Kick-off: bench dispenser for microplates

Diagnostics and screening labs fill microplates with buffer, antibody or stain by hand pipette. It is slow and uneven. We want a bench machine that meters one liquid from a bottle into every well of a plate. Volume is 400 a year.

Needs
- Takes SBS plates (127.76 x 85.48 mm): 96 wells at 9 mm pitch, 384 wells at 4.5 mm. Heights run from 14 mm to 44 mm for 96-well deep-well plates.
- Fills a 96-well plate at 75 µl a well without stopping to refill, in under 30 s.
- In 384-well plates the dose is set in steps of 0.25 µl or finer. Wells agree within 5% at 20 µl.
- Liquids: water, buffers, detergent, 70% ethanol. No autoclaving.
- Catches 50 ml of priming waste.
- Parts that meter and deliver liquid come off for cleaning in five minutes with simple hand tools.
- A spilled plate must not reach the control electronics. Nothing may sink onto a plate if the power fails.

Limits
- At most 400 mm wide and 170 mm high while running. It stands on a 600 mm deep bench, hoses and all travel included.
- At most 8 kg, without bottle and adapter, so one person can move it.
- 24 V DC from a bought adapter with a 5.5 x 2.5 mm plug, at most 50 W. Host link is RS-232 on a 25-pin plug. The bottle hose has 4 mm bore.
- Room at 15 to 40 °C.

Works cost: at most €1,200 each, with tooling spread over three years.

We assemble and test in house and have a general machine shop. Regular suppliers cover castings, extrusions, plastics and rubber moulding, sheet metal, springs, technical ceramics, circuit boards, printing, plating and painting.

## Design

**What the plate asks of the machine**

A 96-well plate at 75 µl takes 96 x 0.075 = 7.2 ml, so one draw must exceed that. A 384-well plate has 24 columns of 16 wells, and the columns span 23 x 4.5 = 103.5 mm. Plates from 14 to 44 mm high need 30 mm of lift.

**One measured volume, sixteen outlets**

1. *One syringe feeds all outlets.* Sixteen syringes of 0.45 ml at a 26 mm stroke would need 4.7 mm bores, which do not fit a 4.5 mm pitch. They would also need 16 seals and 32 valves, which would add much cost. One pump and a manifold do the job.

2. *The piston is 20 mm with a 26 mm stroke.* That gives 314 mm² x 26 = 8.17 ml. A 2 mm lead and 200 steps a turn give 3.14 µl a step, or 0.20 µl an outlet. A 25 mm piston would give 0.31 µl and fail. The piston is ground alumina. It clears the chamber and slides through a fixed EPDM O-ring, so volume depends on piston area and travel.

3. *Capillaries divide the flow.* Sixteen 316 tubes, 0.4 mm bore and 26 mm long, hang from a 4 mm channel. At 290 rpm the pump gives 290/60 x 2 x 314 = 3.0 ml/s. Each tube then drops about 0.08 bar (128µQL/πd⁴), while the channel loses under 50 Pa end to end. Flow follows the fourth power of bore, so 1% on bore is 4% on dose. Each set of tubes is therefore cut from one draw. In a 96-well plate two tubes serve each well.

4. *The pump is designed for 1.5 bar.* That is 0.15 x 314 = 47 N on the piston, about 60 N with friction. The motor gives 132 N mm at its set current. With a screw efficiency of about one third, it stalls near 2π x 132/2 x 0.33 = 140 N, or 4.4 bar. There is no relief valve, so the pump parts must bear the stall. That is about three times the design pressure, and a hose that bursts or slips off would spray ethanol. Protection against a blocked line is therefore missed. Before release, a relief valve that opens by 1.5 bar must lead from the pump's outlet back to the bottle, at the price of one more part to clean. Three things have to be worked out: a valve that stays shut at the 0.3 bar of dosing water (0.08 in the tubes, 0.2 in the check valve) yet passes all 3.0 ml/s by 1.5 bar, its branch at the outlet, and a path for its hose clear of the other two.

**Moving the plate and clearing its height**

5. *The plate moves and the outlets stay.* A travelling outlet row would flex its full hose at every column and disturb small doses. The carrier holds nest and priming trough in line and has 167 mm of travel. It sweeps 362 mm, which the bench depth allows. Two acetal clips hold it on a 6.35 mm stainless rail, and its far edge rides on a polyethylene tape. A toothed belt on a 20-tooth pulley moves it 0.2 mm a full step.

6. *The outlets lift on a hinged arm.* A vertical slide would keep the tubes upright, but needs guides on both sides of the plate. A hinge at the rear needs one rod, and the arm swings up for wiping. A crank of 14 mm throw lifts the tips 31 mm in half a turn. The price is an 11.5° tilt and a 2.3 mm shift of the tips, which the belt corrects.

7. *A friction washer holds the arm without power.* The arm puts about 1.1 N on the roller, so 1.1 x 14 = 15 N mm on the crank. A spring of 2.17 N/mm, shortened by 4 mm, presses 8.7 N on a fibre washer. At a friction of 0.3 and 7.4 mm radius that holds 19 N mm. The margin is thin; the motor's detent adds to it. Below a friction of 0.24 the washer alone would slip, so a stiffer spring must be chosen before release.

**Keeping liquid and electronics apart**

8. *The pump hangs under the deck, with its head outside the rear wall.* A leak at the ports drips behind the machine, and two screws free the head. A leak past the piston seal runs into the base, where the bottom plate is open under the block; the spill test must show that it stays off the pump motor.

9. *A bulkhead stands along the deck.* The belt and lift motors, the belt and the controller sit round it under the cover. Its foot squeezes a 0.5 mm EPDM gasket to 0.4 mm. The hinge posts stand over slots in the deck, and the pump motor lies below. With the 4 mm screw at one end of its 5.4 mm slot, the far end is 3.4 mm from the screw's axis, and the head of 3.5 mm radius covers it by only 0.1 mm, unsealed. A bead of silicone sealant round the head reaches 5 mm and so overlaps the slot by 1.6 mm. It sits under the deck, clear of the carrier.

10. *The base and bottom are 1.5 mm steel.* They weigh about 3.3 kg. At 3 mm the machine would pass 9 kg.

**How 400 a year are made**

- Base, bottom plate, bulkhead, arm and brackets: laser-cut and, where needed, bent, with clinched fasteners. Bends have an inside radius of one thickness. No dedicated dies are needed.
- Cover: moulded ABS, 3 mm wall, 1° draft, then painted. Side cores form its screw holes.
- Syringe head and trough: moulded polypropylene with draft. End plugs: moulded EPDM.
- Manifold (PVC), slider, rail clips and pump slide (acetal), carrier and pump block (aluminium): milled, because their bores need fits and 400 a year hardly pays for further moulds. Inside corners are round.
- Hinge rod, guide rods, piston stem, crank and PTFE guide bush: turned. The rail, hinge posts and tubes are cut from stock bar and tube. The piston is pressed, fired and ground.
- Keypad: dome-switch board, cut spacer and embossed film.
- Bought: three steppers, lead nut, belt and pulleys, check valves, O-rings, collars, bushes, magnets, Hall sensors, display, switch, connectors, sealant and screws.

**Building it up**

1. Clinch nuts, studs and standoffs into the base before coating. Fit gasket, tapes, connectors, switch and hinge posts.
2. Build the pump aside: block, bush, rods, slide, motor on its bracket, piston. Hang it under the deck.
3. Fit display and keypad.
4. Thread the slider on the rail and screw the rail down.
5. Build the bulkhead with motors, belt, brake and crank. Lower it onto the gasket and clamp the belt to the slider.
6. Fit controller and wiring, then hinge rod, collars, arm, bushes and clips.
7. Set the hinge posts sideways to a manifold and carrier kept as gauges, then seal their screw heads under the deck. Close with cover, bottom plate and feet.
8. Fit seals and syringe head, valves, carrier, manifold and hoses. Prime and weigh doses.

**Against the brief**

| Target | Verdict |
|---|---|
| SBS plates, 96 and 384 | Met: nest 128.4 x 86.2 mm, tubes at 4.5 mm |
| 14 mm plates | Met: tips clear a 14.35 mm plate by 2.3 mm |
| 44 mm deep-well plates | To be tested: tips clear by 3.4 mm, but at the last column the plate's rear edge passes only about 0.3 mm from the arm. Its play in the nest (0.3 mm either way) and the scatter of bent parts are as large, so the arm's window must first reach further back |
| 7.2 ml without refill | Met: 8.17 ml |
| Under 30 s | To be tested: pumping takes 2.4 s, column moves are extra |
| Steps of 0.25 µl | Met: 0.20 µl |
| Wells within 5% | To be tested: depends on matched bores |
| Liquids | To be tested in long soaks; materials chosen for them |
| No autoclaving | Accepted: chemical disinfection only |
| 50 ml of waste | Met: 64 ml to the brim |
| Cleaning in five minutes | To be tested: manifold on two thumbscrews, head on two slotted screws, piston on a set screw reached from below |
| Spill protection | To be tested: sealant overlaps the hinge-post slots above the pump motor by 1.6 mm; the machine must pass a spill test before release |
| No sinking without power | To be tested: 19 against 15 N mm is thin, so a stiffer spring must be chosen first |
| 400 mm wide | Met: 359 mm |
| 170 mm high | Met: 150 mm |
| 600 mm bench | Met: about 480 mm with hoses and carrier fully out |
| 8 kg | Met: 5.95 kg |
| 24 V, 50 W | Rated 40 W; to be measured |
| Adapter, host and bottle connections | Met: 5.5 x 2.5 mm jack, 25-pin plug, barbs for 4 mm hose |
| 15 to 40 °C | To be tested |
| 400 a year | The processes suit it; hours for assembly, setting and weighing are still to be worked out |
| €1,200 | Not costed: parts, labour and tooling spread over 1,200 machines must be summed before release |

The lead nut has backlash, so extra steps follow each reversal, set by weighing. Working against a blocked line ends only when the motor stalls. The model still lacks the relief valve, the longer arm window and the stiffer brake spring.

design.py (build123d, millimetres) builds the pieces and their assembly, and ends with product, the parts list, where each made piece names the folder of its shop programs. Its other words: bodies: what moves as one, the first standing still; joins: how the copies of a body hold; joints: a tree, each at 0 in the pose drawn; after: joints that move first; stops: copies that meet at the end of a range; couples: gears, screws, belts and cables; followers: pushed along until they touch; springs: their two ends; cables: drawn only; order: each copy with the way it comes from, and how far; show: about six seconds of the product at work; along: threaded on before the wire is fixed; in_place: wound, tied or threaded where it sits; limbs: a latch, tab or flap that bends as part of its piece; yearly: how many are made in a year; spec: the ratings, loads, sizes and flows of such a product; harnesses: wires and cables with their ends, holds and runs, cut to length. Part 1 of 3:

FILE: design.py
"""Syringe-pump microplate dispenser. The rear wall faces -y, the keypad +y."""
import math

from build123d import *


# Sheet metal; every bend has an inside radius of one thickness
SHEET, BRACKET = 1.5, 2
M3_CLEAR, M4_CLEAR, CLINCH_HOLE = 3.4, 4.5, {3: 4.2, 4: 5.4}

# Base
BASE_W, BASE_D, BASE_H = 345, 335, 45.5
CORNER_GAP = 0.2  # corners are relieved and left unwelded
FOOT_H, FOOT_SEAT, FOOT_X, FOOT_Y, LIP, LIP_TAB, TAB_HALF, BOTTOM_INSET = 8, 2.2, 12, 25, 7, 19, 12, 3
DECK = FOOT_H + SHEET + BASE_H
CEILING = DECK - SHEET
FEET = [(x, y) for x in (FOOT_X, BASE_W - FOOT_X) for y in (FOOT_Y, BASE_D - FOOT_Y)]
BOTTOM_SCREWS = [(x, BASE_D / 2) for x, _ in FEET[::2]]
JACK_X, SERIAL_X, SOCKET_Z, SERIAL_POSTS = 25, 70, 33.5, 47.04
PLUG_HOLE, HOLE_PLUGS = 11, [(x, z) for x in (217, 239.5) for z in (20, 40)]
KNOB_Y = 33
SWITCH_Y, SWITCH_CUT = 70, (19.2, 13)
GROMMET_HOLE, GROMMETS, TIE_MOUNTS = 20, [(50, 32), (67, 186), (125, 95)], [(48, 62), (165, 95), (225, 95)]
TAPE_X, TAPE_Y, TAPE_W, TAPE_L, TAPE_T = 330.5, 171, 12.7, 300, 0.5

# Power switch, heights from the wall's face; a sprung plunger in the rocker rides over the fulcrum of a see-saw blade
ROCKER_Z, ROCKER_R, ROCKER_SKIRT, ROCKER_TILT, ROCKER_PIVOT, ROCKER_STEM = 1, 8.3, 2, 10, (1.2, 12.1), (4.6, 7.3)
SWITCH_WELL, SWITCH_CHAMBER, SWITCH_DEPTH, TERMINAL, TERMINAL_X = (17, 11.4), (5.4, 11), 12.5, (0.8, 4.8), 7
FULCRUM_Z, BLADE_L, BLADE_T, BLADE_WAIST, BLADE_TILT = -9.1, 15.6, 0.5, 3.2, 12
PLUNGER_D, PLUNGER_L, CLICK_WIRE, CLICK_FREE = 3, 3.3, 0.4, 6.6  # 6 active coils; sized for the 3 N that the switch is rated at
PLUNGER_REACH = (((ROCKER_Z - FULCRUM_Z) * math.cos(math.radians(BLADE_TILT)) - TERMINAL[0] / 2 - BLADE_T - PLUNGER_D / 2)
                 / math.cos(math.radians(ROCKER_TILT + BLADE_TILT)))
CLICK_L = PLUNGER_REACH - PLUNGER_L

# Cover, heights above the deck
COVER_X0, COVER_X1, COVER_Y0, COVER_H, COVER_R, WALL, DRAFT = 1.5, 188, -4, 95, 1, 3, 1
BROW_Y, FACE_Y, FACE_H = 184, 209, 54
NOSE_X, NOSE_Y, NOSE_H, NOSE_BLEND = 134.5, 339, 35, (200, 93.7)
GROOVE_X, GROOVE_PITCH, GROOVE_W, GROOVE_DEPTH = 68, 58, 3, 0.7
VENT_STEPS, VENT_W, VENT_Y, VENT_Z = (10, 21, 32), 4, 10, 68
SLOT_H, ARCH_R = 9.5, 19
SIDE_HOLES, SIDE_HOLE_Z, SIDE_HOLE_D, SIDE_SEAT = (23, 157.5), 79, 7.5, 1.6
LEFT_HOLES, LEFT_HOLE_Z, COVER_CLEAR = (45, 165), 17, 3.7  # wide holes take up the scatter of the bent parts
LEAN = math.tan(math.radians(DRAFT))

# Keypad and display
KEYPAD_X, KEYPAD_Y, KEYPAD_W, KEYPAD_D, KEYPAD_R = 68, 271, 126, 118, 3
KEY_BOARD_T, KEY_SPACER_T, EMBOSS, EMBOSS_WALL = 0.8, 0.5, 0.45, 0.1  # each key lies just over its dome
FILM = 0.28  # the thinnest stock film that can be formed hot
# Keys as (x, y, width, depth) from the keypad's middle; round where there is no depth
KEYS = [
    *[(-1.5 + 23.4 * k, -14.5, 13, 0) for k in (-1.5, -0.5, 0.5, 1.5)],
    *[(-41, y, 15, 9) for y in (1, 15, 29)], (-37, 43, 15, 0),
    *[(-13, y, 15, 9) for y in (1, 15, 29)], (-16, 43, 15, 0),
    *[(11.5 + 14 * column, 3.5 + 13.5 * row, 12, 11) for column in range(3) for row in range(4)],
]
# A row of keys shares one cell of the spacer, so that the film bends easily and its air has room
KEY_CELLS = [(0, 3), (4, 6), (6, 7), (8, 10), (10, 11), (12, 15), (16, 19), (20, 23)]
DISPLAY_AT, VIEW, PANE, PANE_T = (-1.5, -37), (96, 18), (103, 25), KEY_BOARD_T + KEY_SPACER_T
DISPLAY_X, DISPLAY_Y = KEYPAD_X + DISPLAY_AT[0], KEYPAD_Y + DISPLAY_AT[1]
DISPLAY_HOLES = [(x, y) for x in (-56.5, 56.5) for y in (-15.5, 15.5)]  # 24 x 2 character module
TAIL_AT, TAIL_SLOT = (0, -5), (24, 12)  # the key board's socket passes the deck

# Controller board
BOARD_X, BOARD_Y, BOARD_W, BOARD_D, BOARD_T, STANDOFF = 67, 110, 90, 120, 1.6, 10
BOARD_HOLES = [(x, y) for x in (-40, 40) for y in (-55, 55)]
BOARD_Z = CEILING + STANDOFF
SOCKETS = {  # JST series, pin 1 from the board's middle, turn, nets
    "J1": ("VH", -19, -52, 0, "VIN GND"),
    "J2": ("XH", -3, -53, 0, "TXD RXD GND"),
    "J3": ("XH", 38, -40, 90, "BELT_A1 BELT_A2 BELT_B2 BELT_B1"),
    "J4": ("XH", 38, -8, 90, "PUMP_A1 PUMP_A2 PUMP_B2 PUMP_B1"),
    "J5": ("XH", 38, 24, 90, "LIFT_A1 LIFT_A2 LIFT_B2 LIFT_B1"),
    "J6": ("PH", 38, -22, 90, "+5V GND PUMP_HOME"),
    "J7": ("PH", 38, 41, 90, "+5V GND LIFT_HOME"),
    "J8": ("PH", 22, 54, 0, "+5V GND BELT_HOME"),
    "J9": ("PH", -25, 54, 0, "GND +5V SDA SCL"),
    "J10": ("GH", 0, 53, 0, "ROW0 ROW1 ROW2 ROW3 COL0 COL1 COL2 COL3 COL4 COL5"),
}

# Hinge and arm; sizes on the arm count from the middle of the hinge rod
ROD_D, ROD_L, POST_AF, POST_H, POST_PITCH, POST_THREAD = 6.35, 153.5, 9.5, 25, 110, 11
POST_SLOT = 5.4  # the posts are set sideways until the tubes lie evenly over the wells
POST_SEAL = (7, 10, 2)  # a bead of sealant round each screw head then closes the slot
ARM_X, HINGE_Y, HINGE_Z, ARM_TILT = 265, 10.5, DECK + POST_H + ROD_D / 2, 8
ARM_W, ARM_REAR, ARM_EDGE, ARM_TIP, ARM_TOP, ARM_LOW, TONGUE_W = 147, -7, 150, 171, 17, -8, 15
WINDOW_W, WINDOW_Y0, WINDOW_Y1 = 93, 42, 122
ARM_FLANGE, ARM_EAR = 9.5, 22
SHORT_FLANGE = 108  # the flange by the cover ends before the crank
BUSH_D, BUSH_FLANGE, COLLAR_D, COLLAR_W = 8, 1, 16, 7.5
CLIP_GROOVE, CLIP_T, GROOVE_AT = (5, 0.8), 0.7, ARM_W / 2 + BUSH_FLANGE + 0.2  # DIN 6799
HOSE_CLIP_AT, HOSE_D, HOSE_BORE = (-61, 66.5), 6, 4

# Manifold
MANIFOLD_X0, MANIFOLD_X1, MANIFOLD_Y0, MANIFOLD_Y1, MANIFOLD_H = -43, 59, 128, 160, 12.7
NOTCH_X, NOTCH_Y, BARB_X, BARB_L, BARB_THREAD, BARB_TAP = 44.5, 142, 52, 12, 10, 12.5
BARB_GLAND = (7.4, 0.8)  # squeezes an O-ring 5 x 1 by a fifth
THUMBSCREWS = [(-26, 138), (23, 138)]
CHANNEL_D, CHANNEL_Z, TUBE_Y, TUBE_MID = 4, 7.8, 154, 2
PLUG_D, PLUG_NECK = 4.5, 1.2  # squeezed 11% in the channel; a fingernail goes under the head
TUBE_D, TUBE_BORE, TUBE_L = 1.6, 0.4, 26  # capillaries; 290 rpm of the pump give jets of 1.5 m/s
TUBE_SEAT, TUBE_FEED = (1.58, 5), 0.8  # each is pressed dry against the shoulder under its feed hole
TUBE_TIP = [(TUBE_D / 2, TUBE_L - 2), (0.4, TUBE_L)]  # a narrow land sheds the drop
TUBES = [TUBE_MID + 4.5 * (k - 7.5) for k in range(16)]  # one column of a 384-well plate

# Bulkhead and lift
WEB_X, WEB_Y0, WEB_Y1, WEB_H, WEB_FOOT = 157, 2 * SHEET, BASE_D - 2 * SHEET, 87, 18
GASKET_T, GASKET_GAP = 0.5, 0.4  # sealed from edge to edge of the deck, the bulkhead keeps spills from the electronics
WEB_SCREWS = [(WEB_X - 10, y) for y in (66, 114, 190, 280)]
COVER_STANDOFF, COVER_STANDOFF_D, WEB_GROMMET = 23, 8, (105, 62)
PAD_X = WEB_X + BRACKET + COVER_STANDOFF
ANGLE_X, ANGLE_H, ANGLE_SCREWS = COVER_X0 + WALL, 25, [(17.5, 75), (17.5, 135)]
NEMA17, NEMA14, PILOT, MOTOR_TAP = (42.3, 34, 31), (35.2, 47, 26), 22, 4.5  # side, length, screw pitch
THROW, ROLLER_R, ROLLER_SPACER, CRANK_D, CRANK_L, CRANK_X, CRANK_Y = 14, 5, 5, 36, 23, 166, 148.5
SHAFT_D, CRANK_SET, CRANK_MAGNET, MAGNET_D, MAGNET_H = 5, 9, 13, 6, 3
# A spring in the crank presses a fibre washer on the motor: a drag of 20 N mm against the 15 of the arm's weight
BRAKE_D, BRAKE_WIRE, BRAKE_FREE, BRAKE_SEAT, BRAKE_WASHER = 16, 1.2, 13.5, (16.5, 4), 1.5
BRAKE_L = CRANK_X + BRAKE_SEAT[1] - WEB_X - BRACKET - BRAKE_WASHER
MAGNET_SEAT, MAGNET_TAP = 10.2, 12  # magnets in acetal are screwed down
ROLLER_H = ARM_TOP - SHEET - ROLLER_R
CRANK_Z = HINGE_Z + ROLLER_H + THROW  # the arm lies level with the roller at its lowest
TILT = math.radians(ARM_TILT)
CRANK_TURN = TILT + math.asin((ROLLER_H + (CRANK_Y - HINGE_Y) * math.sin(TILT) - (CRANK_Z - HINGE_Z) * math.cos(TILT)) / THROW)
SENSOR_HOLES, SENSOR_T, LIFT_SENSOR_Z = (-7.5, 7.5), 3, CRANK_Z + 15

# Transport
RAIL_X, RAIL_L, RAIL_SPACER, RAIL_SCREWS = 201, 323, 7, (10.5, BASE_D - 10.5)
RAIL_Z = DECK + RAIL_SPACER + ROD_D / 2
SLIDER_X0, SLIDER_X1, SLIDER_Y, SLIDER_L, SLIDER_Z, SLIDER_H = -40, 18, 210, 48, DECK + TAPE_T, 19.5
SLIDER_NOSE = 32  # fills the room between the carrier's clips, which reach the rail only with the pin in its funnel
SLIDER_BORE, NOSE_BORE, SLIDER_GAP, SLIDER_NECK, SLIDER_MAGNET = 6.45, 7.5, (-19, -6.5), 6.5, 11.5
SLIDER_TAPE_X = RAIL_X + SLIDER_X0 + TAPE_W / 2  # the slider's heavy side rides on a second tape
PIN_D, PIN_SEAT, SLOT_X, FUNNEL, SLIDER_BEVEL = 3, 2.97, 11, 30, 4
TRAVEL, HOME = (-134, 33), 30  # at home the carrier is fully out, with the trough under the tubes; the sensor stays on from there to the stop
STOPS = [(178, SLIDER_Y + end + math.copysign(SLIDER_L + CLINCH_HOLE[3], end) / 2) for end in TRAVEL]
BELT_W, BELT_IN, BELT_OUT, BELT_GROOVE, BELT_LEAD = 6, 5.35, 6.75, (6.5, 1.1), 40  # GT2 on 20 teeth
IDLER_NUT, IDLER_W = 4.7, 10
BELT_X = WEB_X + BRACKET + IDLER_NUT + IDLER_W / 2
PULLEY_Y, IDLER_Y, PULLEY_Z = 30, 300, SLIDER_Z + SLIDER_H - BELT_GROOVE[1] + BELT_OUT
CLAMP_SCREWS = [(-24, -7), (-24, 7)]

NEST, NEST_FLOOR, NEST_RELIEF, LEAD_IN = (86.2, 128.4), 6, 6, 1  # SBS nest; no separate adaptor
CARRIER_W, CARRIER_Y0, CARRIER_Y1, CARRIER_T, CARRIER_WINDOW, GRIP_W = 92, -125, 70, 12, (68, 110), 30
# The trough holds 64 ml, for a prime of 40; it is emptied by hand and has no drain set
TROUGH_Y, TROUGH, TROUGH_H, TROUGH_WALL, TROUGH_RIM, TROUGH_FLOOR = -95.5, (82, 50), 18, 1.2, 2.5, 2
CARRIER_X, CARRIER_Y, CARRIER_Z = ARM_X + TUBE_MID, HINGE_Y + TUBE_Y - TROUGH_Y - HOME / 2, DECK + 1.5
LUGS, LUG_W, LUG_X0, LUG_X1 = (-68, 30), 12, -59, 68
CLIP_SCREWS, CLIP_W, CLIP_TOP = (10.5, 17), 8, 9.5
CLIP_JAW, CLIP_THROAT, JAW_SLOT, JAW_ROOT = 1.4, ROD_D - 0.7, 2.2, 5.5
JAW_SLOTS = [(JAW_SLOT - SLIDER_BORE) / 2, (SLIDER_BORE - JAW_SLOT) / 2, (SLIDER_BORE + JAW_SLOT) / 2 + CLIP_JAW]

# Pump; heights count from the piston's axis
PUMP_X, PUMP_Y, PUMP_Z, BLOCK_W, BLOCK_H, BLOCK_T, BLOCK_R = 282.5, -1, 24, 59, 30, 16, 4
HEAD_D, HEAD_L, HEAD_FLANGE, FLANGE_T, EAR_X, EAR_D, EAR_H = 28.6, 36, 37, 4.5, 23, 11.5, 11
PORT_Z, PORT_L, PORT_ROOT, PORT_TIP, PORT_BORE = 9, 11, 6, 4.6, 2.8
PISTON_D, PISTON_L, SHANK_D, SHANK_L, STROKE = 20, 49, 8, 12, 26  # 8.2 ml a stroke, 3.14 microlitres a step
PISTON_OUTLINE = [(PISTON_D / 2 - 0.5, 0), (PISTON_D / 2, 0.5), (PISTON_D / 2, PISTON_L - 1.2), (PISTON_D / 2 - 0.6, PISTON_L)]
STEM_SEAT, STEM_IN = (8.1, 12), 11.5  # a steel stem is bonded into the piston's dry end
SHANK_R, NECK_DEPTH, NECK = SHANK_D / 2 - 0.02, 1, (-7.3, -3.3)  # the set screw's cone bears on the neck's rear flank and draws the piston home
STEM_OUTLINE = [(SHANK_R - 0.5, -SHANK_L), (SHANK_R, 0.5 - SHANK_L), (SHANK_R, NECK[0]), (SHANK_R - NECK_DEPTH, NECK[0] + NECK_DEPTH),
                (SHANK_R - NECK_DEPTH, NECK[1] - NECK_DEPTH), (SHANK_R, NECK[1])]
SET_CONE, INSERT_D, INSERT_L = 1.5, 5, 6
SET_TIP = SHANK_R + NECK[0] + SHANK_L / 2 + 2 - SET_CONE
CHAMBER_D, CHAMBER_L, GLAND_D, GLAND_MOUTH = 21.8, 33.5, 24.2, (25.5, 1.7)  # a lead-in of 20 degrees to ISO 3601-2
BUSH_NOSE, SEAL_W, BACKUP_T = 2.4, 2.8, 1  # the squeezed O-ring touches both bush and back-up ring, and cannot shuttle
GLAND_L = BUSH_NOSE + SEAL_W + BACKUP_T
GUIDE_D, GUIDE_SEAT, BUSH_BORE = 27, 8, PISTON_D + 0.15  # the bush is pressed in, and the head closes over its shoulder
BUSH_OUTSIDE, BUSH_PILOT = GUIDE_D + 0.06, GLAND_D - 0.1
LEAD, LEAD_Z, NUT_SEAT, NUT_PITCH, NUT_FLANGE = 2, 5, (10.4, 37), 16, 3.5  # Tr8 x 2; extra steps after each reversal, set by weighing, make up for its backlash
SLIDE_W, SLIDE_L, SLIDE_Z0, SLIDE_Z1 = 58, 56, -12, 21
TIE_X, TIE_Z, TIE_D, TIE_STUD, TIE_RELIEF, TIE_TAP, TIE_FLATS = 22, 8, 8, 8, (3.8, 2), 11, (7, 5)
SLIDE_BORES = (TIE_D + 0.1, TIE_D + 0.4)  # one rod guides, the other only stops the slide turning
TIE_L = STROKE + SLIDE_L + NUT_FLANGE + 3  # the heads of the nut's screws end the return stroke
SLIDE_Y, BRACKET_Y = PUMP_Y + BLOCK_T + STROKE / 2, PUMP_Y + BLOCK_T + TIE_L
HANGER_X, HANGER_Y, HANGER_L = 16, 12, DECK - PUMP_Z - BLOCK_H / 2
BRACKET_W, BRACKET_FOOT, BRACKET_STUDS = 66, 20, [(-26, 13), (26, 13)]
PUMP_SENSOR_Y = PUMP_Y + BLOCK_T + SLIDE_L / 2 + 1

VALVE_D, VALVE_WAIST, VALVE_STEP, VALVE_L, VALVE_BORE, VALVE_SEAT, BALL_D = 12.6, 8.2, 13, 18.5, 2.5, 8, 4
BALL_Z, BALL_LIFT = VALVE_SEAT + math.sqrt(BALL_D ** 2 - VALVE_BORE ** 2) / 2, 1.5
TAIL_L, TAIL_BORE, SLEEVE_D, SLEEVE_L, SLEEVE_ON, HOSE_CLAMPS = 9, 2.15, 8, 20, 10, (3, 13.5)
SLEEVE_Y = PUMP_Y - HEAD_L - PORT_L + SLEEVE_ON

X, Y, Z = Vector(1, 0, 0), Vector(0, 1, 0), Vector(0, 0, 1)
UP, DOWN = (Align.CENTER, Align.CENTER, Align.MIN), (Align.CENTER, Align.CENTER, Align.MAX)
SIDES = (-1, 1)


def at(x, y, z, way=Z, across=None):
    """A place whose z axis points along way."""
    return Plane((x, y, z), across or (Y if way.X else X), way).location


def holes(d, depth, places):
    with Locations(*places):
        Hole(d / 2, depth)


def span(x0, x1, y0, y1, radius=0, mode=Mode.ADD):
    """A rectangle by its edges."""
    with Locations(((x0 + x1) / 2, (y0 + y1) / 2)):
        if radius:
            RectangleRounded(x1 - x0, y1 - y0, radius, mode=mode)
        else:
            Rectangle(x1 - x0, y1 - y0, mode=mode)


def turned(*points):
    """A round body from its (radius, z) outline."""
    with BuildPart() as body:
        with BuildSketch(Plane.XZ):
            Polygon(*points, align=None)
        revolve(axis=Axis.Z)
    return body.part


def ring(bore, outside, length):
    return turned((bore / 2, 0), (outside / 2, 0), (outside / 2, length), (bore / 2, length))


def folded(thickness, *corners):
    """The section of bent sheet from the corners of its outer face, which turns left at each."""
    with BuildSketch() as section:
        with BuildLine():
            Polyline(*corners)
            offset(amount=thickness, side=Side.LEFT)
        make_face()
        for corner in corners[1:-1]:
            fillet(vertices().sort_by_distance(corner)[1], thickness)
            fillet(vertices().sort_by_distance(corner)[0], 2 * thickness)
    return section.sketch


# ---- Housing

def make_base():
    bend, socket_z = 2 * SHEET, SOCKET_Z - DECK
    with BuildPart() as base:
        with BuildSketch(Plane.XZ.offset(-bend)):  # deck, side walls and their lips
            add(folded(SHEET, (BASE_W - LIP_TAB, -BASE_H), (BASE_W, -BASE_H), (BASE_W, 0), (0, 0), (0, -BASE_H), (LIP_TAB, -BASE_H)))
        extrude(amount=BASE_D - 2 * bend, dir=Y)
        with BuildSketch(Plane.YZ.offset(bend)):  # front and rear walls
            add(folded(SHEET, (BASE_D, -BASE_H), (BASE_D, 0), (0, 0), (0, -BASE_H)))
        extrude(amount=BASE_W - 2 * bend, dir=X)
        with BuildSketch(Plane.XZ, Plane.XZ.offset(SHEET - BASE_D)):  # the walls close the corners
            span(0, BASE_W, -BASE_H, -bend)
        extrude(amount=SHEET, dir=Y)
        with BuildSketch(Plane.YZ, Plane.YZ.offset(BASE_W - SHEET)):
            span(SHEET + CORNER_GAP, BASE_D - SHEET - CORNER_GAP, bend - BASE_H, -bend)
        extrude(amount=SHEET, dir=X)
        with BuildSketch(Plane.XY.offset(-BASE_H)):  # the lips are wide only at their nuts
            for y0, y1 in ((FOOT_Y, BASE_D / 2), (BASE_D / 2, BASE_D - FOOT_Y)):
                span(LIP, BASE_W - LIP, y0 + TAB_HALF, y1 - TAB_HALF, 3)
        extrude(amount=SHEET, mode=Mode.SUBTRACT)
        with BuildSketch(Plane.XZ):  # rear wall
            with Locations((JACK_X, socket_z)):
                Circle(4.1)
            with Locations((SERIAL_X, socket_z)):
                add(d_shell(0.8))
                with GridLocations(SERIAL_POSTS, 0, 2, 1):
                    Circle(1.6)
            with Locations(*[(x, z - DECK) for x, z in HOLE_PLUGS]):
                Circle(PLUG_HOLE / 2)
            with Locations((PUMP_X, PUMP_Z - DECK - BLOCK_H / 2)):
                RectangleRounded(BLOCK_W + 2, 2 * BLOCK_H + 2, BLOCK_R + 1)
        extrude(amount=SHEET, dir=Y, mode=Mode.SUBTRACT)
        with Locations(at(0, SWITCH_Y, socket_z, X)):
            Box(*SWITCH_CUT, 2 * SHEET, mode=Mode.SUBTRACT)
        holes(CLINCH_HOLE[4], SHEET, [at(BASE_W, KNOB_Y, socket_z, X)])
        with BuildSketch():  # deck
            with Locations((DISPLAY_X, DISPLAY_Y)):
                RectangleRounded(*VIEW, 1)
            with Locations((KEYPAD_X + TAIL_AT[0], KEYPAD_Y + TAIL_AT[1])):
                RectangleRounded(*TAIL_SLOT, 2)
            with Locations(*POSTS):
                SlotOverall(POST_SLOT, M4_CLEAR)
        extrude(amount=-SHEET, mode=Mode.SUBTRACT)
        holes(GROMMET_HOLE, SHEET, GROMMETS)
        holes(3, SHEET, PUMP_STUDS + PUMP_SENSOR_STUDS)
        holes(CLINCH_HOLE[3], SHEET, DECK_NUTS + BOARD_POSTS + STOPS + DISPLAY_POSTS + HANGERS)
        holes(CLINCH_HOLE[3], SHEET, [(x, y, -BASE_H) for x, y in FEET + BOTTOM_SCREWS])
    return base.part


def make_bottom_plate():
    with BuildPart() as plate:
        with BuildSketch():
            span(BOTTOM_INSET, BASE_W - BOTTOM_INSET, 2, BASE_D - 2, 3)
            with Locations((PUMP_X, PUMP_Y)):
                RectangleRounded(BLOCK_W + 2, 2 * BLOCK_T + 2, 1, mode=Mode.SUBTRACT)
                SlotCenterPoint((0, 0), (0, BLOCK_T + SHANK_L / 2 + STROKE), 6, mode=Mode.SUBTRACT)  # a key reaches the piston's set screw
        extrude(amount=SHEET)
        holes(M3_CLEAR, SHEET, FEET + BOTTOM_SCREWS)
    return plate.part


def cover_body(inset):
    """The cover's outer form, or with the wall as inset the room inside it."""
    with BuildSketch(Plane.YZ) as box_side:
        Polygon((-20, -20), (FACE_Y + 24, -20), (FACE_Y + 24, 2 * FACE_H - COVER_H), (BROW_Y, COVER_H), (-20, COVER_H), align=None)
    with BuildSketch(Plane.YZ) as nose_side:
        with BuildLine():
            blend = TangentArc((BROW_Y, COVER_H), NOSE_BLEND, tangent=(1, 0))
            TangentArc(NOSE_BLEND, (NOSE_Y, NOSE_H), tangent=blend % 1)
            Polyline((NOSE_Y, NOSE_H), (NOSE_Y + 20, -20), (-20, -20), (-20, COVER_H), (BROW_Y, COVER_H))
        make_face()
    with BuildPart() as body:
        for side, x0, y1 in ((box_side, COVER_X0, FACE_Y), (nose_side, NOSE_X, NOSE_Y)):
            with BuildPart():
                with BuildSketch():
                    span(x0 + inset, COVER_X1 - inset, COVER_Y0 + inset, y1 - inset)
                extrude(amount=COVER_H + 1, taper=DRAFT)
                with BuildSketch(Plane.YZ):
                    add(side.sketch_local)
                    if inset:
                        offset(amount=-inset)
                extrude(amount=COVER_X1 + 1, dir=X, mode=Mode.INTERSECT)
        left, *_, right = body.faces().sort_by(Axis.X)
        rear = body.faces().sort_by(Axis.Y)[0]
        fillet([edge for wall in (left, right, rear) for edge in wall.edges() if edge.center().Z > 1], COVER_R)
    return body.part


def cover_opening():
    """The slot that the slider reaches through, and the arch round the crank."""
    top = CRANK_Z - DECK
    with BuildPart() as opening:
        with BuildSketch(Plane.YZ.offset(COVER_X1 + 1)):
            Polygon((0, 0), (BASE_D, 0), (BASE_D - 3, SLOT_H), (3, SLOT_H), align=None)
            with Locations((CRANK_Y, top)):
                Circle(ARCH_R)  # open downward, so that the cover lifts off
                Polygon((-ARCH_R - 2, -top), (ARCH_R + 2, -top), (ARCH_R, 0), (-ARCH_R, 0), align=None)
        extrude(amount=-2 * WALL)
    return opening.part


def cover_screw_holes(side):
    with BuildPart() as pins:
        if side > 0:
            with Locations(*[at(PAD_X + SIDE_SEAT, y, SIDE_HOLE_Z, X) for y in SIDE_HOLES]):
                Cylinder(SIDE_HOLE_D / 2, 8, align=UP)
                Cylinder(COVER_CLEAR / 2, 3, align=DOWN)
        else:
            with Locations(*[at(ANGLE_X + 1, y, LEFT_HOLE_Z, -X) for y in LEFT_HOLES]):
                Cylinder(COVER_CLEAR / 2, 8, align=UP)
    return pins.part


def make_cover():
    with BuildPart() as cover:
        add(cover_body(0))
        add(cover_body(WALL), mode=Mode.SUBTRACT)
        with BuildSketch(Plane.XY.offset(SIDE_HOLE_Z - 6)):  # pads behind the side holes
            for y in SIDE_HOLES:
                span(PAD_X + 6 * LEAN, COVER_X1 - WALL, y - 6, y + 6)
        extrude(amount=COVER_H - SIDE_HOLE_Z + 4, taper=-DRAFT)
        with BuildSketch(Plane.XZ.offset(-COVER_Y0)):  # three grooves along the top
            with Locations((GROOVE_X, COVER_H)), GridLocations(GROOVE_PITCH, 0, 3, 1):
                Trapezoid(GROOVE_W + GROOVE_DEPTH, 2 * GROOVE_DEPTH, 60, rotation=180)
        extrude(amount=FACE_Y, dir=Y, mode=Mode.SUBTRACT)
        with BuildSketch(Plane.XY.offset(VENT_Z)):  # six vents round the rear edge
            for x in [GROOVE_X + side * step for side in SIDES for step in VENT_STEPS]:
                span(x - VENT_W / 2, x + VENT_W / 2, COVER_Y0, VENT_Y)
        extrude(amount=COVER_H - VENT_Z + 1, taper=-DRAFT, mode=Mode.SUBTRACT)
        add([cover_opening(), *map(cover_screw_holes, SIDES)], mode=Mode.SUBTRACT)
    return cover.part


def make_bulkhead():
    with BuildPart() as web:
        with BuildSketch(Plane.XZ.offset(-WEB_Y0)):
            add(folded(BRACKET, (-WEB_FOOT, GASKET_GAP), (BRACKET, GASKET_GAP), (BRACKET, WEB_H)))
        extrude(amount=WEB_Y1 - WEB_Y0, dir=Y)
        with BuildSketch(Plane.YZ):
            Polygon((BROW_Y, WEB_H), (WEB_Y1, 31), (WEB_Y1, WEB_H), align=None)  # under the nose
            with Locations((PULLEY_Y, PULLEY_Z - DECK), (CRANK_Y, CRANK_Z - DECK)):
                Circle(PILOT / 2 + 0.15)
                with GridLocations(NEMA17[2], NEMA17[2], 2, 2):
                    Circle(M3_CLEAR / 2)
            with Locations((IDLER_Y, PULLEY_Z - DECK)):  # the idler slides to tension the belt
                SlotOverall(11.3, 5.3)
        extrude(amount=BRACKET, mode=Mode.SUBTRACT)
        holes(GROMMET_HOLE, BRACKET, [at(0, *WEB_GROMMET, X)])
        holes(M3_CLEAR, BRACKET, [at(0, y, SIDE_HOLE_Z, X) for y in SIDE_HOLES])
        holes(3, BRACKET, [at(0, y + step, z - DECK, X) for y, z in WEB_SENSORS for step in SENSOR_HOLES])
        holes(M3_CLEAR, BRACKET, [(x - WEB_X, y, GASKET_GAP) for x, y in WEB_SCREWS])
    return web.part


def make_bulkhead_gasket():
    with BuildPart() as gasket:
        with BuildSketch():
            span(-WEB_FOOT, -BRACKET, WEB_Y0, WEB_Y1)
        extrude(amount=GASKET_T)
        holes(M3_CLEAR, GASKET_T, [(x - WEB_X, y) for x, y in WEB_SCREWS])
    return gasket.part


def make_cover_angle():
    with BuildPart() as angle:
        with BuildSketch(Plane.XZ.offset(10 - LEFT_HOLES[0])):
            add(folded(BRACKET, (ANGLE_H * LEAN, ANGLE_H), (0, 0), (WEB_FOOT, 0)))
        extrude(amount=LEFT_HOLES[1] - LEFT_HOLES[0] + 20, dir=Y)
        holes(CLINCH_HOLE[3], 3, [Pos(-ANGLE_X, 0, -DECK) * place for place in LEFT_SEATS])
        holes(M3_CLEAR, BRACKET, [(x - ANGLE_X, y) for x, y in ANGLE_SCREWS])
    return angle.part


def make_glide_tape():
    with BuildPart() as tape:
        with BuildSketch():
            RectangleRounded(TAPE_W, TAPE_L, 2)
        extrude(amount=TAPE_T)
    return tape.part


# ---- Keypad and boards

def key_outlines(shrink=0):
    for x, y, width, depth in KEYS:
        with Locations((x, y)):
            if depth:
                RectangleRounded(width - 2 * shrink, depth - 2 * shrink, 2 - shrink)
            else:
                Circle(width / 2 - shrink)


def keypad_layer(window, thickness):
    with BuildPart() as layer:
        with BuildSketch():
            RectangleRounded(KEYPAD_W, KEYPAD_D, KEYPAD_R)
            with Locations(DISPLAY_AT):
                RectangleRounded(*window, 1.5, mode=Mode.SUBTRACT)
        extrude(amount=thickness)
    return layer.part


def make_key_board():
    return keypad_layer(PANE, KEY_BOARD_T)


def make_key_spacer():
    with BuildPart() as spacer:
        add(keypad_layer(PANE, KEY_SPACER_T))
        with BuildSketch():
            for first, last in KEY_CELLS:
                SlotCenterPoint((Vector(KEYS[first][:2]) + KEYS[last][:2]) / 2, KEYS[last][:2], KEYS[last][2] + 0.5)
        extrude(amount=KEY_SPACER_T, mode=Mode.SUBTRACT)
    return spacer.part


def make_key_overlay():
    with BuildPart() as film:
        add(keypad_layer(VIEW, FILM))
        for z, shrink, mode in ((FILM, 0, Mode.ADD), (0, EMBOSS_WALL, Mode.SUBTRACT)):  # embossed keys
            with BuildSketch(Plane.XY.offset(z)):
                key_outlines(shrink)
            extrude(amount=EMBOSS, taper=45, mode=mode)
    return film.part


def make_display_pane():
    with BuildPart() as pane:
        with BuildSketch():
            RectangleRounded(PANE[0] - 1, PANE[1] - 1, 1.5)
        extrude(amount=PANE_T)
    return pane.part


def make_controller_board():
    with BuildPart() as board:
        with BuildSketch():
            RectangleRounded(BOARD_W, BOARD_D, 2)
        extrude(amount=BOARD_T)
        holes(3.2, BOARD_T, BOARD_HOLES)
    return board.part


# ---- Arm, manifold and lift

def make_arm():
    half, bend = ARM_W / 2, 2 * SHEET
    with BuildPart() as arm:
        with BuildSketch(Plane.XZ.offset(-ARM_REAR)):
            add(folded(SHEET, (half, ARM_LOW), (half, ARM_TOP), (-half, ARM_TOP), (-half, ARM_LOW)))
        extrude(amount=ARM_TIP - ARM_REAR, dir=Y)
        with BuildSketch():
            span(-WINDOW_W / 2, WINDOW_W / 2, WINDOW_Y0, WINDOW_Y1, 0.8)
            span(-half - 5, half - TONGUE_W, ARM_EDGE, ARM_TIP + 5, 0.8)
            span(-half - 5, bend - half + 1, SHORT_FLANGE, ARM_TIP, 0.7)
        extrude(amount=ARM_TOP, both=True, mode=Mode.SUBTRACT)
        with BuildSketch(Plane.XY.offset(ARM_TOP)):  # the flat tongue that rides on the roller
            span(-half, TONGUE_W - half, SHORT_FLANGE + SHEET, ARM_TIP, 3)
        extrude(amount=-SHEET)
        with BuildSketch(Plane.YZ):  # low flanges with an ear at the hinge
            Polygon((-ARM_REAR, ARM_LOW), (ARM_TIP, ARM_LOW), (ARM_TIP, ARM_TOP - ARM_FLANGE), (ARM_EAR, ARM_TOP - ARM_FLANGE), align=None)
            Circle(BUSH_D / 2 + 0.1)  # keyholes drop over the rod and the bushes lock them
            Rectangle(ROD_D + 0.25, 10, align=(Align.CENTER, Align.MAX))
        extrude(amount=half, both=True, mode=Mode.SUBTRACT)
        holes(CLINCH_HOLE[3], ARM_TOP, THUMBSCREWS)
    return arm.part


def make_hinge_rod():
    with BuildPart() as rod:
        Cylinder(ROD_D / 2, ROD_L / 2, align=UP)
        add(Pos(0, 0, GROOVE_AT) * ring(CLIP_GROOVE[0], ROD_D, CLIP_GROOVE[1]), mode=Mode.SUBTRACT)
        mirror(about=Plane.XY)
        holes(4.2, ROD_D, [at(0, 0, side * POST_PITCH / 2, Y) for side in SIDES])
    return rod.part


def make_hinge_post():
    with BuildPart() as post:
        with BuildSketch():
            RegularPolygon(POST_AF / 2, 6, major_radius=False)
        extrude(amount=POST_H)
        Hole(3.3 / 2)
        holes(4, POST_THREAD, [(0, 0, 0), (0, 0, POST_H)])
    return post.part


def manifold_outline():
    with BuildSketch() as outline:
        span(MANIFOLD_X0, MANIFOLD_X1, MANIFOLD_Y0, MANIFOLD_Y1)
        span(NOTCH_X, MANIFOLD_X1 + 5, MANIFOLD_Y0 - 5, NOTCH_Y, 2.2, Mode.SUBTRACT)  # round inside corner
    return outline.sketch


def make_manifold():
    mid = MANIFOLD_H / 2
    with BuildPart() as block:
        extrude(manifold_outline(), MANIFOLD_H)
        holes(CHANNEL_D, MANIFOLD_X1, [at(0, TUBE_Y, CHANNEL_Z, X)])
        holes(5, BARB_TAP, [at(BARB_X, NOTCH_Y, mid, Y)])
        holes(*BARB_GLAND, [at(BARB_X, NOTCH_Y, mid, Y)])
        holes(*TUBE_SEAT, [(x, TUBE_Y) for x in TUBES])
        holes(TUBE_FEED, CHANNEL_Z, [(x, TUBE_Y) for x in TUBES])
        holes(3.2, MANIFOLD_H, THUMBSCREWS)
    return block.part


def make_dispense_tube():
    return turned((TUBE_BORE / 2, 0), (TUBE_D / 2, 0), *TUBE_TIP, (TUBE_BORE / 2, TUBE_L))


def make_end_plug():
    grip, top = PLUG_D / 2, PLUG_NECK + 1.6
    return turned((0, -5), (grip - 0.6, -5), (grip, -4), (grip, 0), (2.7, 0), (2.7, PLUG_NECK), (4, PLUG_NECK), (4, top - 0.3), (3.7, top), (0, top))


def make_crank():
    with BuildPart() as crank:
        Cylinder(CRANK_D / 2, CRANK_L, align=UP)
        chamfer(crank.edges().group_by(Axis.Z)[-1], 0.5)
        Hole(SHAFT_D / 2)
        holes(*BRAKE_SEAT, [(0, 0)])
        holes(4, CRANK_D / 2, [at(0, CRANK_D / 2, CRANK_SET, Y)])
        holes(3, 9, [(THROW, 0, CRANK_L)])
        holes(MAGNET_D + 0.1, MAGNET_H, [(CRANK_MAGNET, 0)])
    return crank.part


def make_brake_spring():
    return ring(BRAKE_D - 2 * BRAKE_WIRE, BRAKE_D, BRAKE_L)


# ---- Transport

def make_rail():
    with BuildPart() as rail:
        Cylinder(ROD_D / 2, RAIL_L, rotation=(90, 0, 0))
        holes(3.2, ROD_D, [(0, y - BASE_D / 2) for y in RAIL_SCREWS])
    return rail.part


def magnet_seat(place):
    holes(MAGNET_SEAT, MAGNET_H, [place])
    holes(3, MAGNET_TAP, [place])


def slider_outline():
    with BuildSketch() as outline:
        span(SLIDER_X0, SLIDER_X1, -SLIDER_L / 2, SLIDER_L / 2, 3)
        span(SLIDER_GAP[1], -SLIDER_GAP[1], 0, SLIDER_L / 2 + SLIDER_NOSE, 3)
        fillet(outline.vertices().sort_by_distance((0, SLIDER_L / 2))[:2], 5.5)
    return outline.sketch


def make_slider():
    front, bevel = SLIDER_L / 2 + SLIDER_NOSE, SLIDER_BEVEL * math.tan(math.radians(FUNNEL))
    with BuildPart() as slider:
        extrude(slider_outline(), SLIDER_H)
        with BuildSketch(Plane.XZ):
            span(*SLIDER_GAP, SLIDER_NECK, SLIDER_H)  # the cover's wall hangs in this gap
            with Locations((BELT_X - RAIL_X, SLIDER_H)):
                Rectangle(BELT_GROOVE[0], 2 * BELT_GROOVE[1])
            with Locations((0, RAIL_Z - SLIDER_Z)):
                Circle(SLIDER_BORE / 2)
            with Locations((SLIDER_X1, SLIDER_H)):  # room for the carrier to roll about the rail as it is lifted
                Polygon((0, 0), (-bevel, 0), (0, -SLIDER_BEVEL), align=None)
        extrude(amount=front, both=True, mode=Mode.SUBTRACT)
        holes(NOSE_BORE, SLIDER_NOSE, [at(0, front, RAIL_Z - SLIDER_Z, Y)])
        for z, taper in ((0, 0), (SLIDER_NECK, -FUNNEL)):  # slot and funnel for the carrier's pin
            with BuildSketch(Plane.XY.offset(z)):
                SlotCenterPoint((SLIDER_X1, 0), (SLOT_X, 0), PIN_D + 0.1)
            extrude(amount=SLIDER_H, taper=taper, mode=Mode.SUBTRACT)
        holes(3, 8, [(x, y, SLIDER_H) for x, y in CLAMP_SCREWS])
        magnet_seat(at(SLIDER_X0, 0, SLIDER_MAGNET, X))
    return slider.part


def make_belt_clamp():
    with BuildPart() as clamp:
        with BuildSketch():
            span(SLIDER_X0, SLIDER_GAP[0], -12, 12, 2)
        extrude(amount=BRACKET)
        holes(M3_CLEAR, BRACKET, CLAMP_SCREWS)
    return clamp.part


def carrier_outline():
    with BuildSketch() as outline:
        span(-CARRIER_W / 2, CARRIER_W / 2, CARRIER_Y0, CARRIER_Y1)
        for y in LUGS:
            span(LUG_X0, LUG_X1, y - LUG_W / 2, y + LUG_W / 2)
        fillet(outline.vertices(), 3.5)
    return outline.sketch


def make_carrier():
    with BuildPart() as carrier:
        extrude(carrier_outline(), CARRIER_T)
        with BuildSketch(Plane.XY.offset(NEST_FLOOR)):
            Rectangle(*NEST)
            with Locations((0, 0), (0, TROUGH_Y)):  # the sides are open to fingers or a gripper at plate and trough
                Rectangle(CARRIER_W, GRIP_W)
            with Locations(*NEST_CORNERS):
                Circle(NEST_RELIEF / 2)
        extrude(amount=CARRIER_T, mode=Mode.SUBTRACT)
        with BuildSketch(Plane.XY.offset(CARRIER_T)):
            RectangleRounded(NEST[0] + 2 * LEAD_IN, NEST[1] + 2 * LEAD_IN, 3 + LEAD_IN)
        extrude(amount=-LEAD_IN, taper=45, mode=Mode.SUBTRACT)
        with BuildSketch():
            RectangleRounded(*CARRIER_WINDOW, 8)
        extrude(amount=NEST_FLOOR, mode=Mode.SUBTRACT)
        with BuildSketch(Plane.XY.offset(TROUGH_FLOOR)), Locations((0, TROUGH_Y)):
            RectangleRounded(TROUGH[0] + 1, TROUGH[1] + 1, 3.5)
        extrude(amount=CARRIER_T, mode=Mode.SUBTRACT)
        holes(3, 9, [(RAIL_X - CARRIER_X + x, y, CARRIER_T) for x in CLIP_SCREWS for y in LUGS])
        holes(4, CARRIER_T, [(TAPE_X - CARRIER_X, y) for y in LUGS])
        holes(PIN_SEAT, 8, [at(-CARRIER_W / 2, SLIDER_Y - CARRIER_Y, NEST_FLOOR / 2, X)])
    return carrier.part


def clip_outline():
    seat, jaw = CARRIER_Z + CARRIER_T - RAIL_Z, SLIDER_BORE / 2 + CLIP_JAW
    lip = -math.sqrt(SLIDER_BORE ** 2 - CLIP_THROAT ** 2) / 2
    with BuildSketch() as outline:
        span(-jaw, jaw, -3, CLIP_TOP)
        span(0, CLIP_SCREWS[1] + 3.5, seat, CLIP_TOP)
        fillet(vertices().group_by(Axis.Y)[-1], 0.5)
        Circle(SLIDER_BORE / 2, mode=Mode.SUBTRACT)
        Polygon((-3.6, -3), (3.6, -3), (CLIP_THROAT / 2, lip), (-CLIP_THROAT / 2, lip), align=None, mode=Mode.SUBTRACT)  # lead-in to both lips
    return outline.sketch


def make_rail_clip():
    with BuildPart() as clip:
        with BuildSketch():
            add(clip_outline())
            with Locations(*[(x, 0) for x in JAW_SLOTS]):  # slots free the jaws on both sides of the saddle
                SlotCenterPoint((0, JAW_ROOT / 2), (0, JAW_ROOT), JAW_SLOT, mode=Mode.SUBTRACT)
        extrude(amount=CLIP_W / 2, both=True)
        holes(M3_CLEAR, CLIP_TOP, [at(x, 0, 0, Y) for x in CLIP_SCREWS])
    return clip.part


def trough_body(inset):
    with BuildPart() as body:
        with BuildSketch(Plane.XY.offset(inset)):
            RectangleRounded(TROUGH[0] - 2 * inset, TROUGH[1] - 2 * inset, 4 - inset)
        extrude(amount=TROUGH_H - inset, taper=-DRAFT)
        fillet(body.edges().group_by(Axis.Z)[0], 2.2 - inset)
    return body.part


def make_priming_trough():
    with BuildPart() as trough:
        add(trough_body(0))
        with BuildSketch(Plane.XY.offset(TROUGH_H)):  # a rim to lift it by
            RectangleRounded(TROUGH[0] + 2 * TROUGH_RIM, TROUGH[1] + 2 * TROUGH_RIM, 4 + TROUGH_RIM)
        extrude(amount=-TROUGH_WALL)
        add(trough_body(TROUGH_WALL), mode=Mode.SUBTRACT)
    return trough.part


# ---- Pump; z runs along the piston toward the ports, y is up

def syringe_room():
    with BuildPart() as room:
        add(turned((0, 0), (GLAND_MOUTH[0] / 2, 0), (GLAND_D / 2 + 0.02, GLAND_MOUTH[1]), (GLAND_D / 2 - 0.02, GLAND_L),
                   (CHAMBER_D / 2, GLAND_L), (CHAMBER_D / 2 - 0.3, CHAMBER_L), (0, CHAMBER_L)))
        fillet(room.edges().group_by(Axis.Z)[-1], 1)
        with GridLocations(0, 2 * PORT_Z, 1, 2), Locations((0, 0, CHAMBER_L - 1)):
            Cone(PORT_BORE / 2 + 0.14, PORT_BORE / 2, HEAD_L + PORT_L - CHAMBER_L + 1, align=UP)
        with GridLocations(2 * EAR_X, 0, 2, 1):
            Cone(M4_CLEAR / 2 + 0.1, M4_CLEAR / 2, EAR_H, align=UP)
    return room.part


def make_syringe_head():
    with BuildPart() as head:
        add(turned((0, 0), (HEAD_FLANGE / 2, 0), (HEAD_FLANGE / 2 - 0.1, FLANGE_T), (HEAD_D / 2, FLANGE_T), (HEAD_D / 2 - 0.4, HEAD_L), (0, HEAD_L)))
        fillet(head.edges().filter_by(GeomType.CIRCLE).sort_by(SortBy.RADIUS)[:2], 0.8)
        with BuildSketch():
            Rectangle(2 * EAR_X, EAR_D - 1)
        extrude(amount=FLANGE_T, taper=DRAFT)
        with GridLocations(2 * EAR_X, 0, 2, 1):
            Cone(EAR_D / 2, EAR_D / 2 - 0.3, EAR_H, align=UP)
        with GridLocations(0, 2 * PORT_Z, 1, 2), Locations((0, 0, HEAD_L)):
            Cone(PORT_ROOT / 2, PORT_TIP / 2, PORT_L, align=UP)
        add(syringe_room(), mode=Mode.SUBTRACT)
    return head.part


def make_piston():
    with BuildPart() as piston:
        add(turned((0, 0), *PISTON_OUTLINE, (0, PISTON_L)))
        holes(*STEM_SEAT, [(0, 0)])
    return piston.part


def make_piston_stem():
    return turned((0, -SHANK_L), *STEM_OUTLINE, (SHANK_R, STEM_IN), (0, STEM_IN))


def make_guide_bush():
    return turned((BUSH_BORE / 2, -GUIDE_SEAT), (BUSH_OUTSIDE / 2, -GUIDE_SEAT), (BUSH_OUTSIDE / 2, 0), (BUSH_PILOT / 2, 0),
                  (BUSH_PILOT / 2, BUSH_NOSE), (BUSH_BORE / 2, BUSH_NOSE))


def make_pump_block():
    with BuildPart() as block:
        with BuildSketch():
            RectangleRounded(BLOCK_W, BLOCK_H, BLOCK_R)
        extrude(amount=-BLOCK_T)
        CounterBoreHole(PISTON_D / 2 + 0.5, GUIDE_D / 2, GUIDE_SEAT)
        holes(4, TIE_TAP, [(side * EAR_X, 0) for side in SIDES])
        holes(5, TIE_TAP, [(side * TIE_X, TIE_Z, -BLOCK_T) for side in SIDES])
        holes(M3_CLEAR, BLOCK_H, [at(side * HANGER_X, 0, -HANGER_Y, Y) for side in SIDES])
    return block.part


def make_guide_rod():
    with BuildPart() as rod:
        add(turned((0, -TIE_L), (TIE_D / 2, -TIE_L), (TIE_D / 2, 0), (2.5, 0), (2.5, TIE_STUD - 0.5), (2, TIE_STUD), (0, TIE_STUD)))
        chamfer(rod.edges().group_by(Axis.Z)[0], 0.4)
        add(ring(TIE_RELIEF[0], TIE_D, TIE_RELIEF[1]), mode=Mode.SUBTRACT)
        with Locations((0, 0, -TIE_L)), GridLocations(TIE_FLATS[0] + TIE_D, 0, 2, 1):  # spanner flats
            Box(TIE_D, TIE_D, TIE_FLATS[1], align=UP, mode=Mode.SUBTRACT)
        holes(4, TIE_TAP, [(0, 0, -TIE_L)])
    return rod.part


def make_pump_slide():
    with BuildPart() as slide:
        with BuildSketch():
            span(-SLIDE_W / 2, SLIDE_W / 2, SLIDE_Z0, SLIDE_Z1)
        extrude(amount=-SLIDE_L)
        for side, bore in zip(SIDES, SLIDE_BORES):
            holes(bore, SLIDE_L, [(side * TIE_X, TIE_Z)])
        holes(SHANK_D, SHANK_L + 1, [(0, 0)])
        holes(*NUT_SEAT, [(0, LEAD_Z, -SLIDE_L)])
        holes(3, 9, [(side * NUT_PITCH / 2, LEAD_Z, -SLIDE_L) for side in SIDES])
        holes(INSERT_D, -SLIDE_Z0, [at(0, SLIDE_Z0, -SHANK_L / 2, Y)])
        magnet_seat(at(0, SLIDE_Z1, -SLIDE_L / 2, Y))
    return slide.part


def make_pump_bracket():
    top = CEILING - PUMP_Z
    with BuildPart() as bracket:
        with BuildSketch(Plane.YZ):
            add(folded(BRACKET, (BRACKET_FOOT, top), (0, top), (0, SLIDE_Z0 - 1)))
        extrude(amount=BRACKET_W / 2, both=True)
        with BuildSketch(Plane.XZ), Locations((0, LEAD_Z)):
            Circle(PILOT / 2 + 0.15)
            with GridLocations(NEMA14[2], NEMA14[2], 2, 2):
                Circle(M3_CLEAR / 2)
        extrude(amount=-BRACKET, mode=Mode.SUBTRACT)
        holes(M4_CLEAR, BRACKET, [at(side * TIE_X, 0, TIE_Z, Y) for side in SIDES])
        holes(3.6, BRACKET, [(x, y, top) for x, y in BRACKET_STUDS])
    return bracket.part


def make_port_hose():
    return ring(HOSE_BORE, SLEEVE_D, SLEEVE_L)


# ---- Bought parts

def hexagon(across, z, height, mode=Mode.ADD):
    with BuildSketch(Plane.XY.offset(z)) as flats:
        RegularPolygon(across / 2, 6, major_radius=False)
    extrude(flats.sketch, height, mode=mode)

def make_cap_screw(d, length):  # ISO 4762
    with BuildPart() as screw:
        Cylinder(0.75 * d + 0.5, d, align=UP)
        chamfer(screw.edges().group_by(Axis.Z)[-1], d / 10)
        Cylinder(d / 2, length, align=DOWN)
        hexagon({3: 2.5, 4: 3, 5: 4}[d], d, -0.55 * d, Mode.SUBTRACT)
    return screw.part


def make_pan_screw(d, length, slotted=False):  # ISO 7045, slotted ISO 1207
    head, tall = {3: (5.6, 2.4), 4: (7, 2.6)}[d]
    with BuildPart() as screw:
        Cylinder(head / 2, tall, align=UP)
        fillet(screw.edges().group_by(Axis.Z)[-1], 0.5 if slotted else tall / 2)
        Cylinder(d / 2, length, align=DOWN)
        with Locations((0, 0, tall)):
            for size in [(head, 1.2)] if slotted else [(d, 0.7), (0.7, d)]:
                Box(*size, tall, mode=Mode.SUBTRACT)
    return screw.part


def make_set_screw(length, d=4, cone=0.5):  # ISO 4026, with a long cone ISO 4027
    with BuildPart() as screw:
        add(turned((0, -length), (d / 2 - cone, -length), (d / 2, cone - length), (d / 2, 0), (0, 0)))
        hexagon(d / 2, 0, -1.5, Mode.SUBTRACT)
    return screw.part


def make_magnet_screw():  # ISO 10642 M3 x 10
    with BuildPart() as screw:
        add(turned((0, -10), (1.5, -10), (1.5, -1.86), (3.36, 0), (0, 0)))
        hexagon(2, 0, -1.1, Mode.SUBTRACT)
    return screw.part


def make_ring_magnet():
    return turned((1.7, -MAGNET_H), (5, -MAGNET_H), (5, 0), (3.36, 0), (1.7, -1.66))


def make_nut(d, across, height):
    with BuildPart() as nut:
        hexagon(across, 0, height)
        Hole(d / 2)
    return nut.part


def make_open_ring(bore, outside, thickness, gap):
    with BuildPart() as washer:
        add(ring(bore, outside, thickness))
        Box(gap, outside, thickness, align=(Align.CENTER, Align.MAX, Align.MIN), mode=Mode.SUBTRACT)
    return washer.part


def make_lock_nut():  # ISO 7040 M5
    return make_nut(5, 8, 4.7) + ring(5, 7.5, 6.2)


def make_clinch_nut(d):
    body, tall = {3: (6.3, 1.5), 4: (7.9, 2)}[d]
    return turned((d / 2, -0.9), (CLINCH_HOLE[d] / 2, -0.9), (CLINCH_HOLE[d] / 2, 0), (body / 2, 0), (body / 2, tall), (d / 2, tall))


def make_blind_standoff(length):
    return turned((0, 0), (2.1, 0), (2.1, length), (1.5, length), (1.5, length - 6.5), (0, length - 6.5))


def make_pin(d, length):
    return turned((0, 0), (d / 2, 0), (d / 2, length), (0, length))


def make_thumbscrew():
    with BuildPart() as screw:
        add(turned((0, -16), (1.5, -16), (1.5, 0), (4.25, 0), (4.25, 4), (3.75, 4.5), (0, 4.5)))
        with PolarLocations(4.4, 20):
            Cylinder(0.35, 4.5, align=UP, mode=Mode.SUBTRACT)
    return screw.part


def make_side_knob():
    with BuildPart() as knob:
        add(turned((0, -6), (2, -6), (2, 0), (3.3, 0), (3.3, 2), (5, 2), (5, 4.5), (8, 4.5), (8, 8), (7.5, 8.5), (0, 8.5)))
        with PolarLocations(8.3, 24):
            Cylinder(0.6, 8.5, align=UP, mode=Mode.SUBTRACT)
    return knob.part


def make_collar():
    with BuildPart() as collar:
        add(ring(ROD_D + 0.04, COLLAR_D, COLLAR_W))
        chamfer(collar.edges().filter_by(GeomType.CIRCLE).group_by(SortBy.RADIUS)[-1], 0.5)
        holes(4, COLLAR_D / 2, [at(COLLAR_D / 2, 0, COLLAR_W / 2, X)])
    return collar.part


def make_hinge_bush():
    bore = ROD_D / 2 + 0.04
    return turned((bore, -SHEET), (BUSH_D / 2, -SHEET), (BUSH_D / 2, 0), (6, 0), (6, BUSH_FLANGE), (bore, BUSH_FLANGE))


def make_hole_plug():
    shank = PLUG_HOLE / 2 - 0.05
    with BuildPart() as plug:
        with BuildSketch(Plane.XZ):
            with BuildLine():
                Polyline((0, 1.5), (0, 0), (shank - 1, 0), (shank - 1, -8), (shank - 0.4, -8), (shank + 0.4, -SHEET - 1), (shank, -SHEET), (shank, 0), (7.2, 0), (7.2, 0.4))
                TangentArc((0, 1.5), (7.2, 0.4), tangent=(1, 0))
            make_face()
        revolve(axis=Axis.Z)
        with Locations((0, 0, -0.8)), PolarLocations(shank, 4):  # slots between the fingers
            Box(4, 1.5, 8, align=DOWN, mode=Mode.SUBTRACT)
    return plug.part


def make_grommet(panel):
    seat = GROMMET_HOLE / 2 - 0.05
    return turned((8.5, -5), (seat - 0.4, -5), (seat + 0.4, -panel - 1), (seat, -panel), (seat, 0), (11.5, 0), (11.5, 1.5), (9, 1.5), (8.5, 1))


def make_tie_mount():
    with BuildPart() as mount:
        Box(13, 13, 1, align=UP)
        Box(8, 4, 3.5, align=UP)
        with Locations((0, 0, 1)):
            Box(4, 4, 1.5, align=UP, mode=Mode.SUBTRACT)
    return mount.part


def make_foot():
    return turned((1.65, 0), (1.65, -FOOT_SEAT), (3.4, -FOOT_SEAT), (3.4, -FOOT_H), (6.25, -FOOT_H), (7.5, 0))


def make_hose_clip():
    with BuildPart() as clip:
        with BuildSketch(Plane.XZ):
            with Locations((-2, 5)):
                Circle(HOSE_D / 2 + 1)
                Circle(HOSE_D / 2, mode=Mode.SUBTRACT)
                Polygon((0, -4.5), (5, -4.5), (5, 0.6), (0, 0.6), align=None, mode=Mode.SUBTRACT)
                Polygon((3.1, 0.6), (4, 0), (6.6, 2.4), (6, 3.1), (3.7, 1.2), align=None)  # the flared lip
        extrude(amount=8, both=True)
        Box(18.4, 18.4, 1, align=UP)  # the adhesive pad
        with Locations((0, 0, 1)):
            Box(19, 19, 1, align=UP)
    return clip.part


def hose_tail(root, way):
    """The outline of a barb for hose of 4 bore, from its root to its tip."""
    return [(r, root + way * z) for r, z in ((2.3, 0), (2.2, TAIL_L - 4), (2.4, TAIL_L - 3.6), (1.9, TAIL_L), (TAIL_BORE / 2, TAIL_L))]
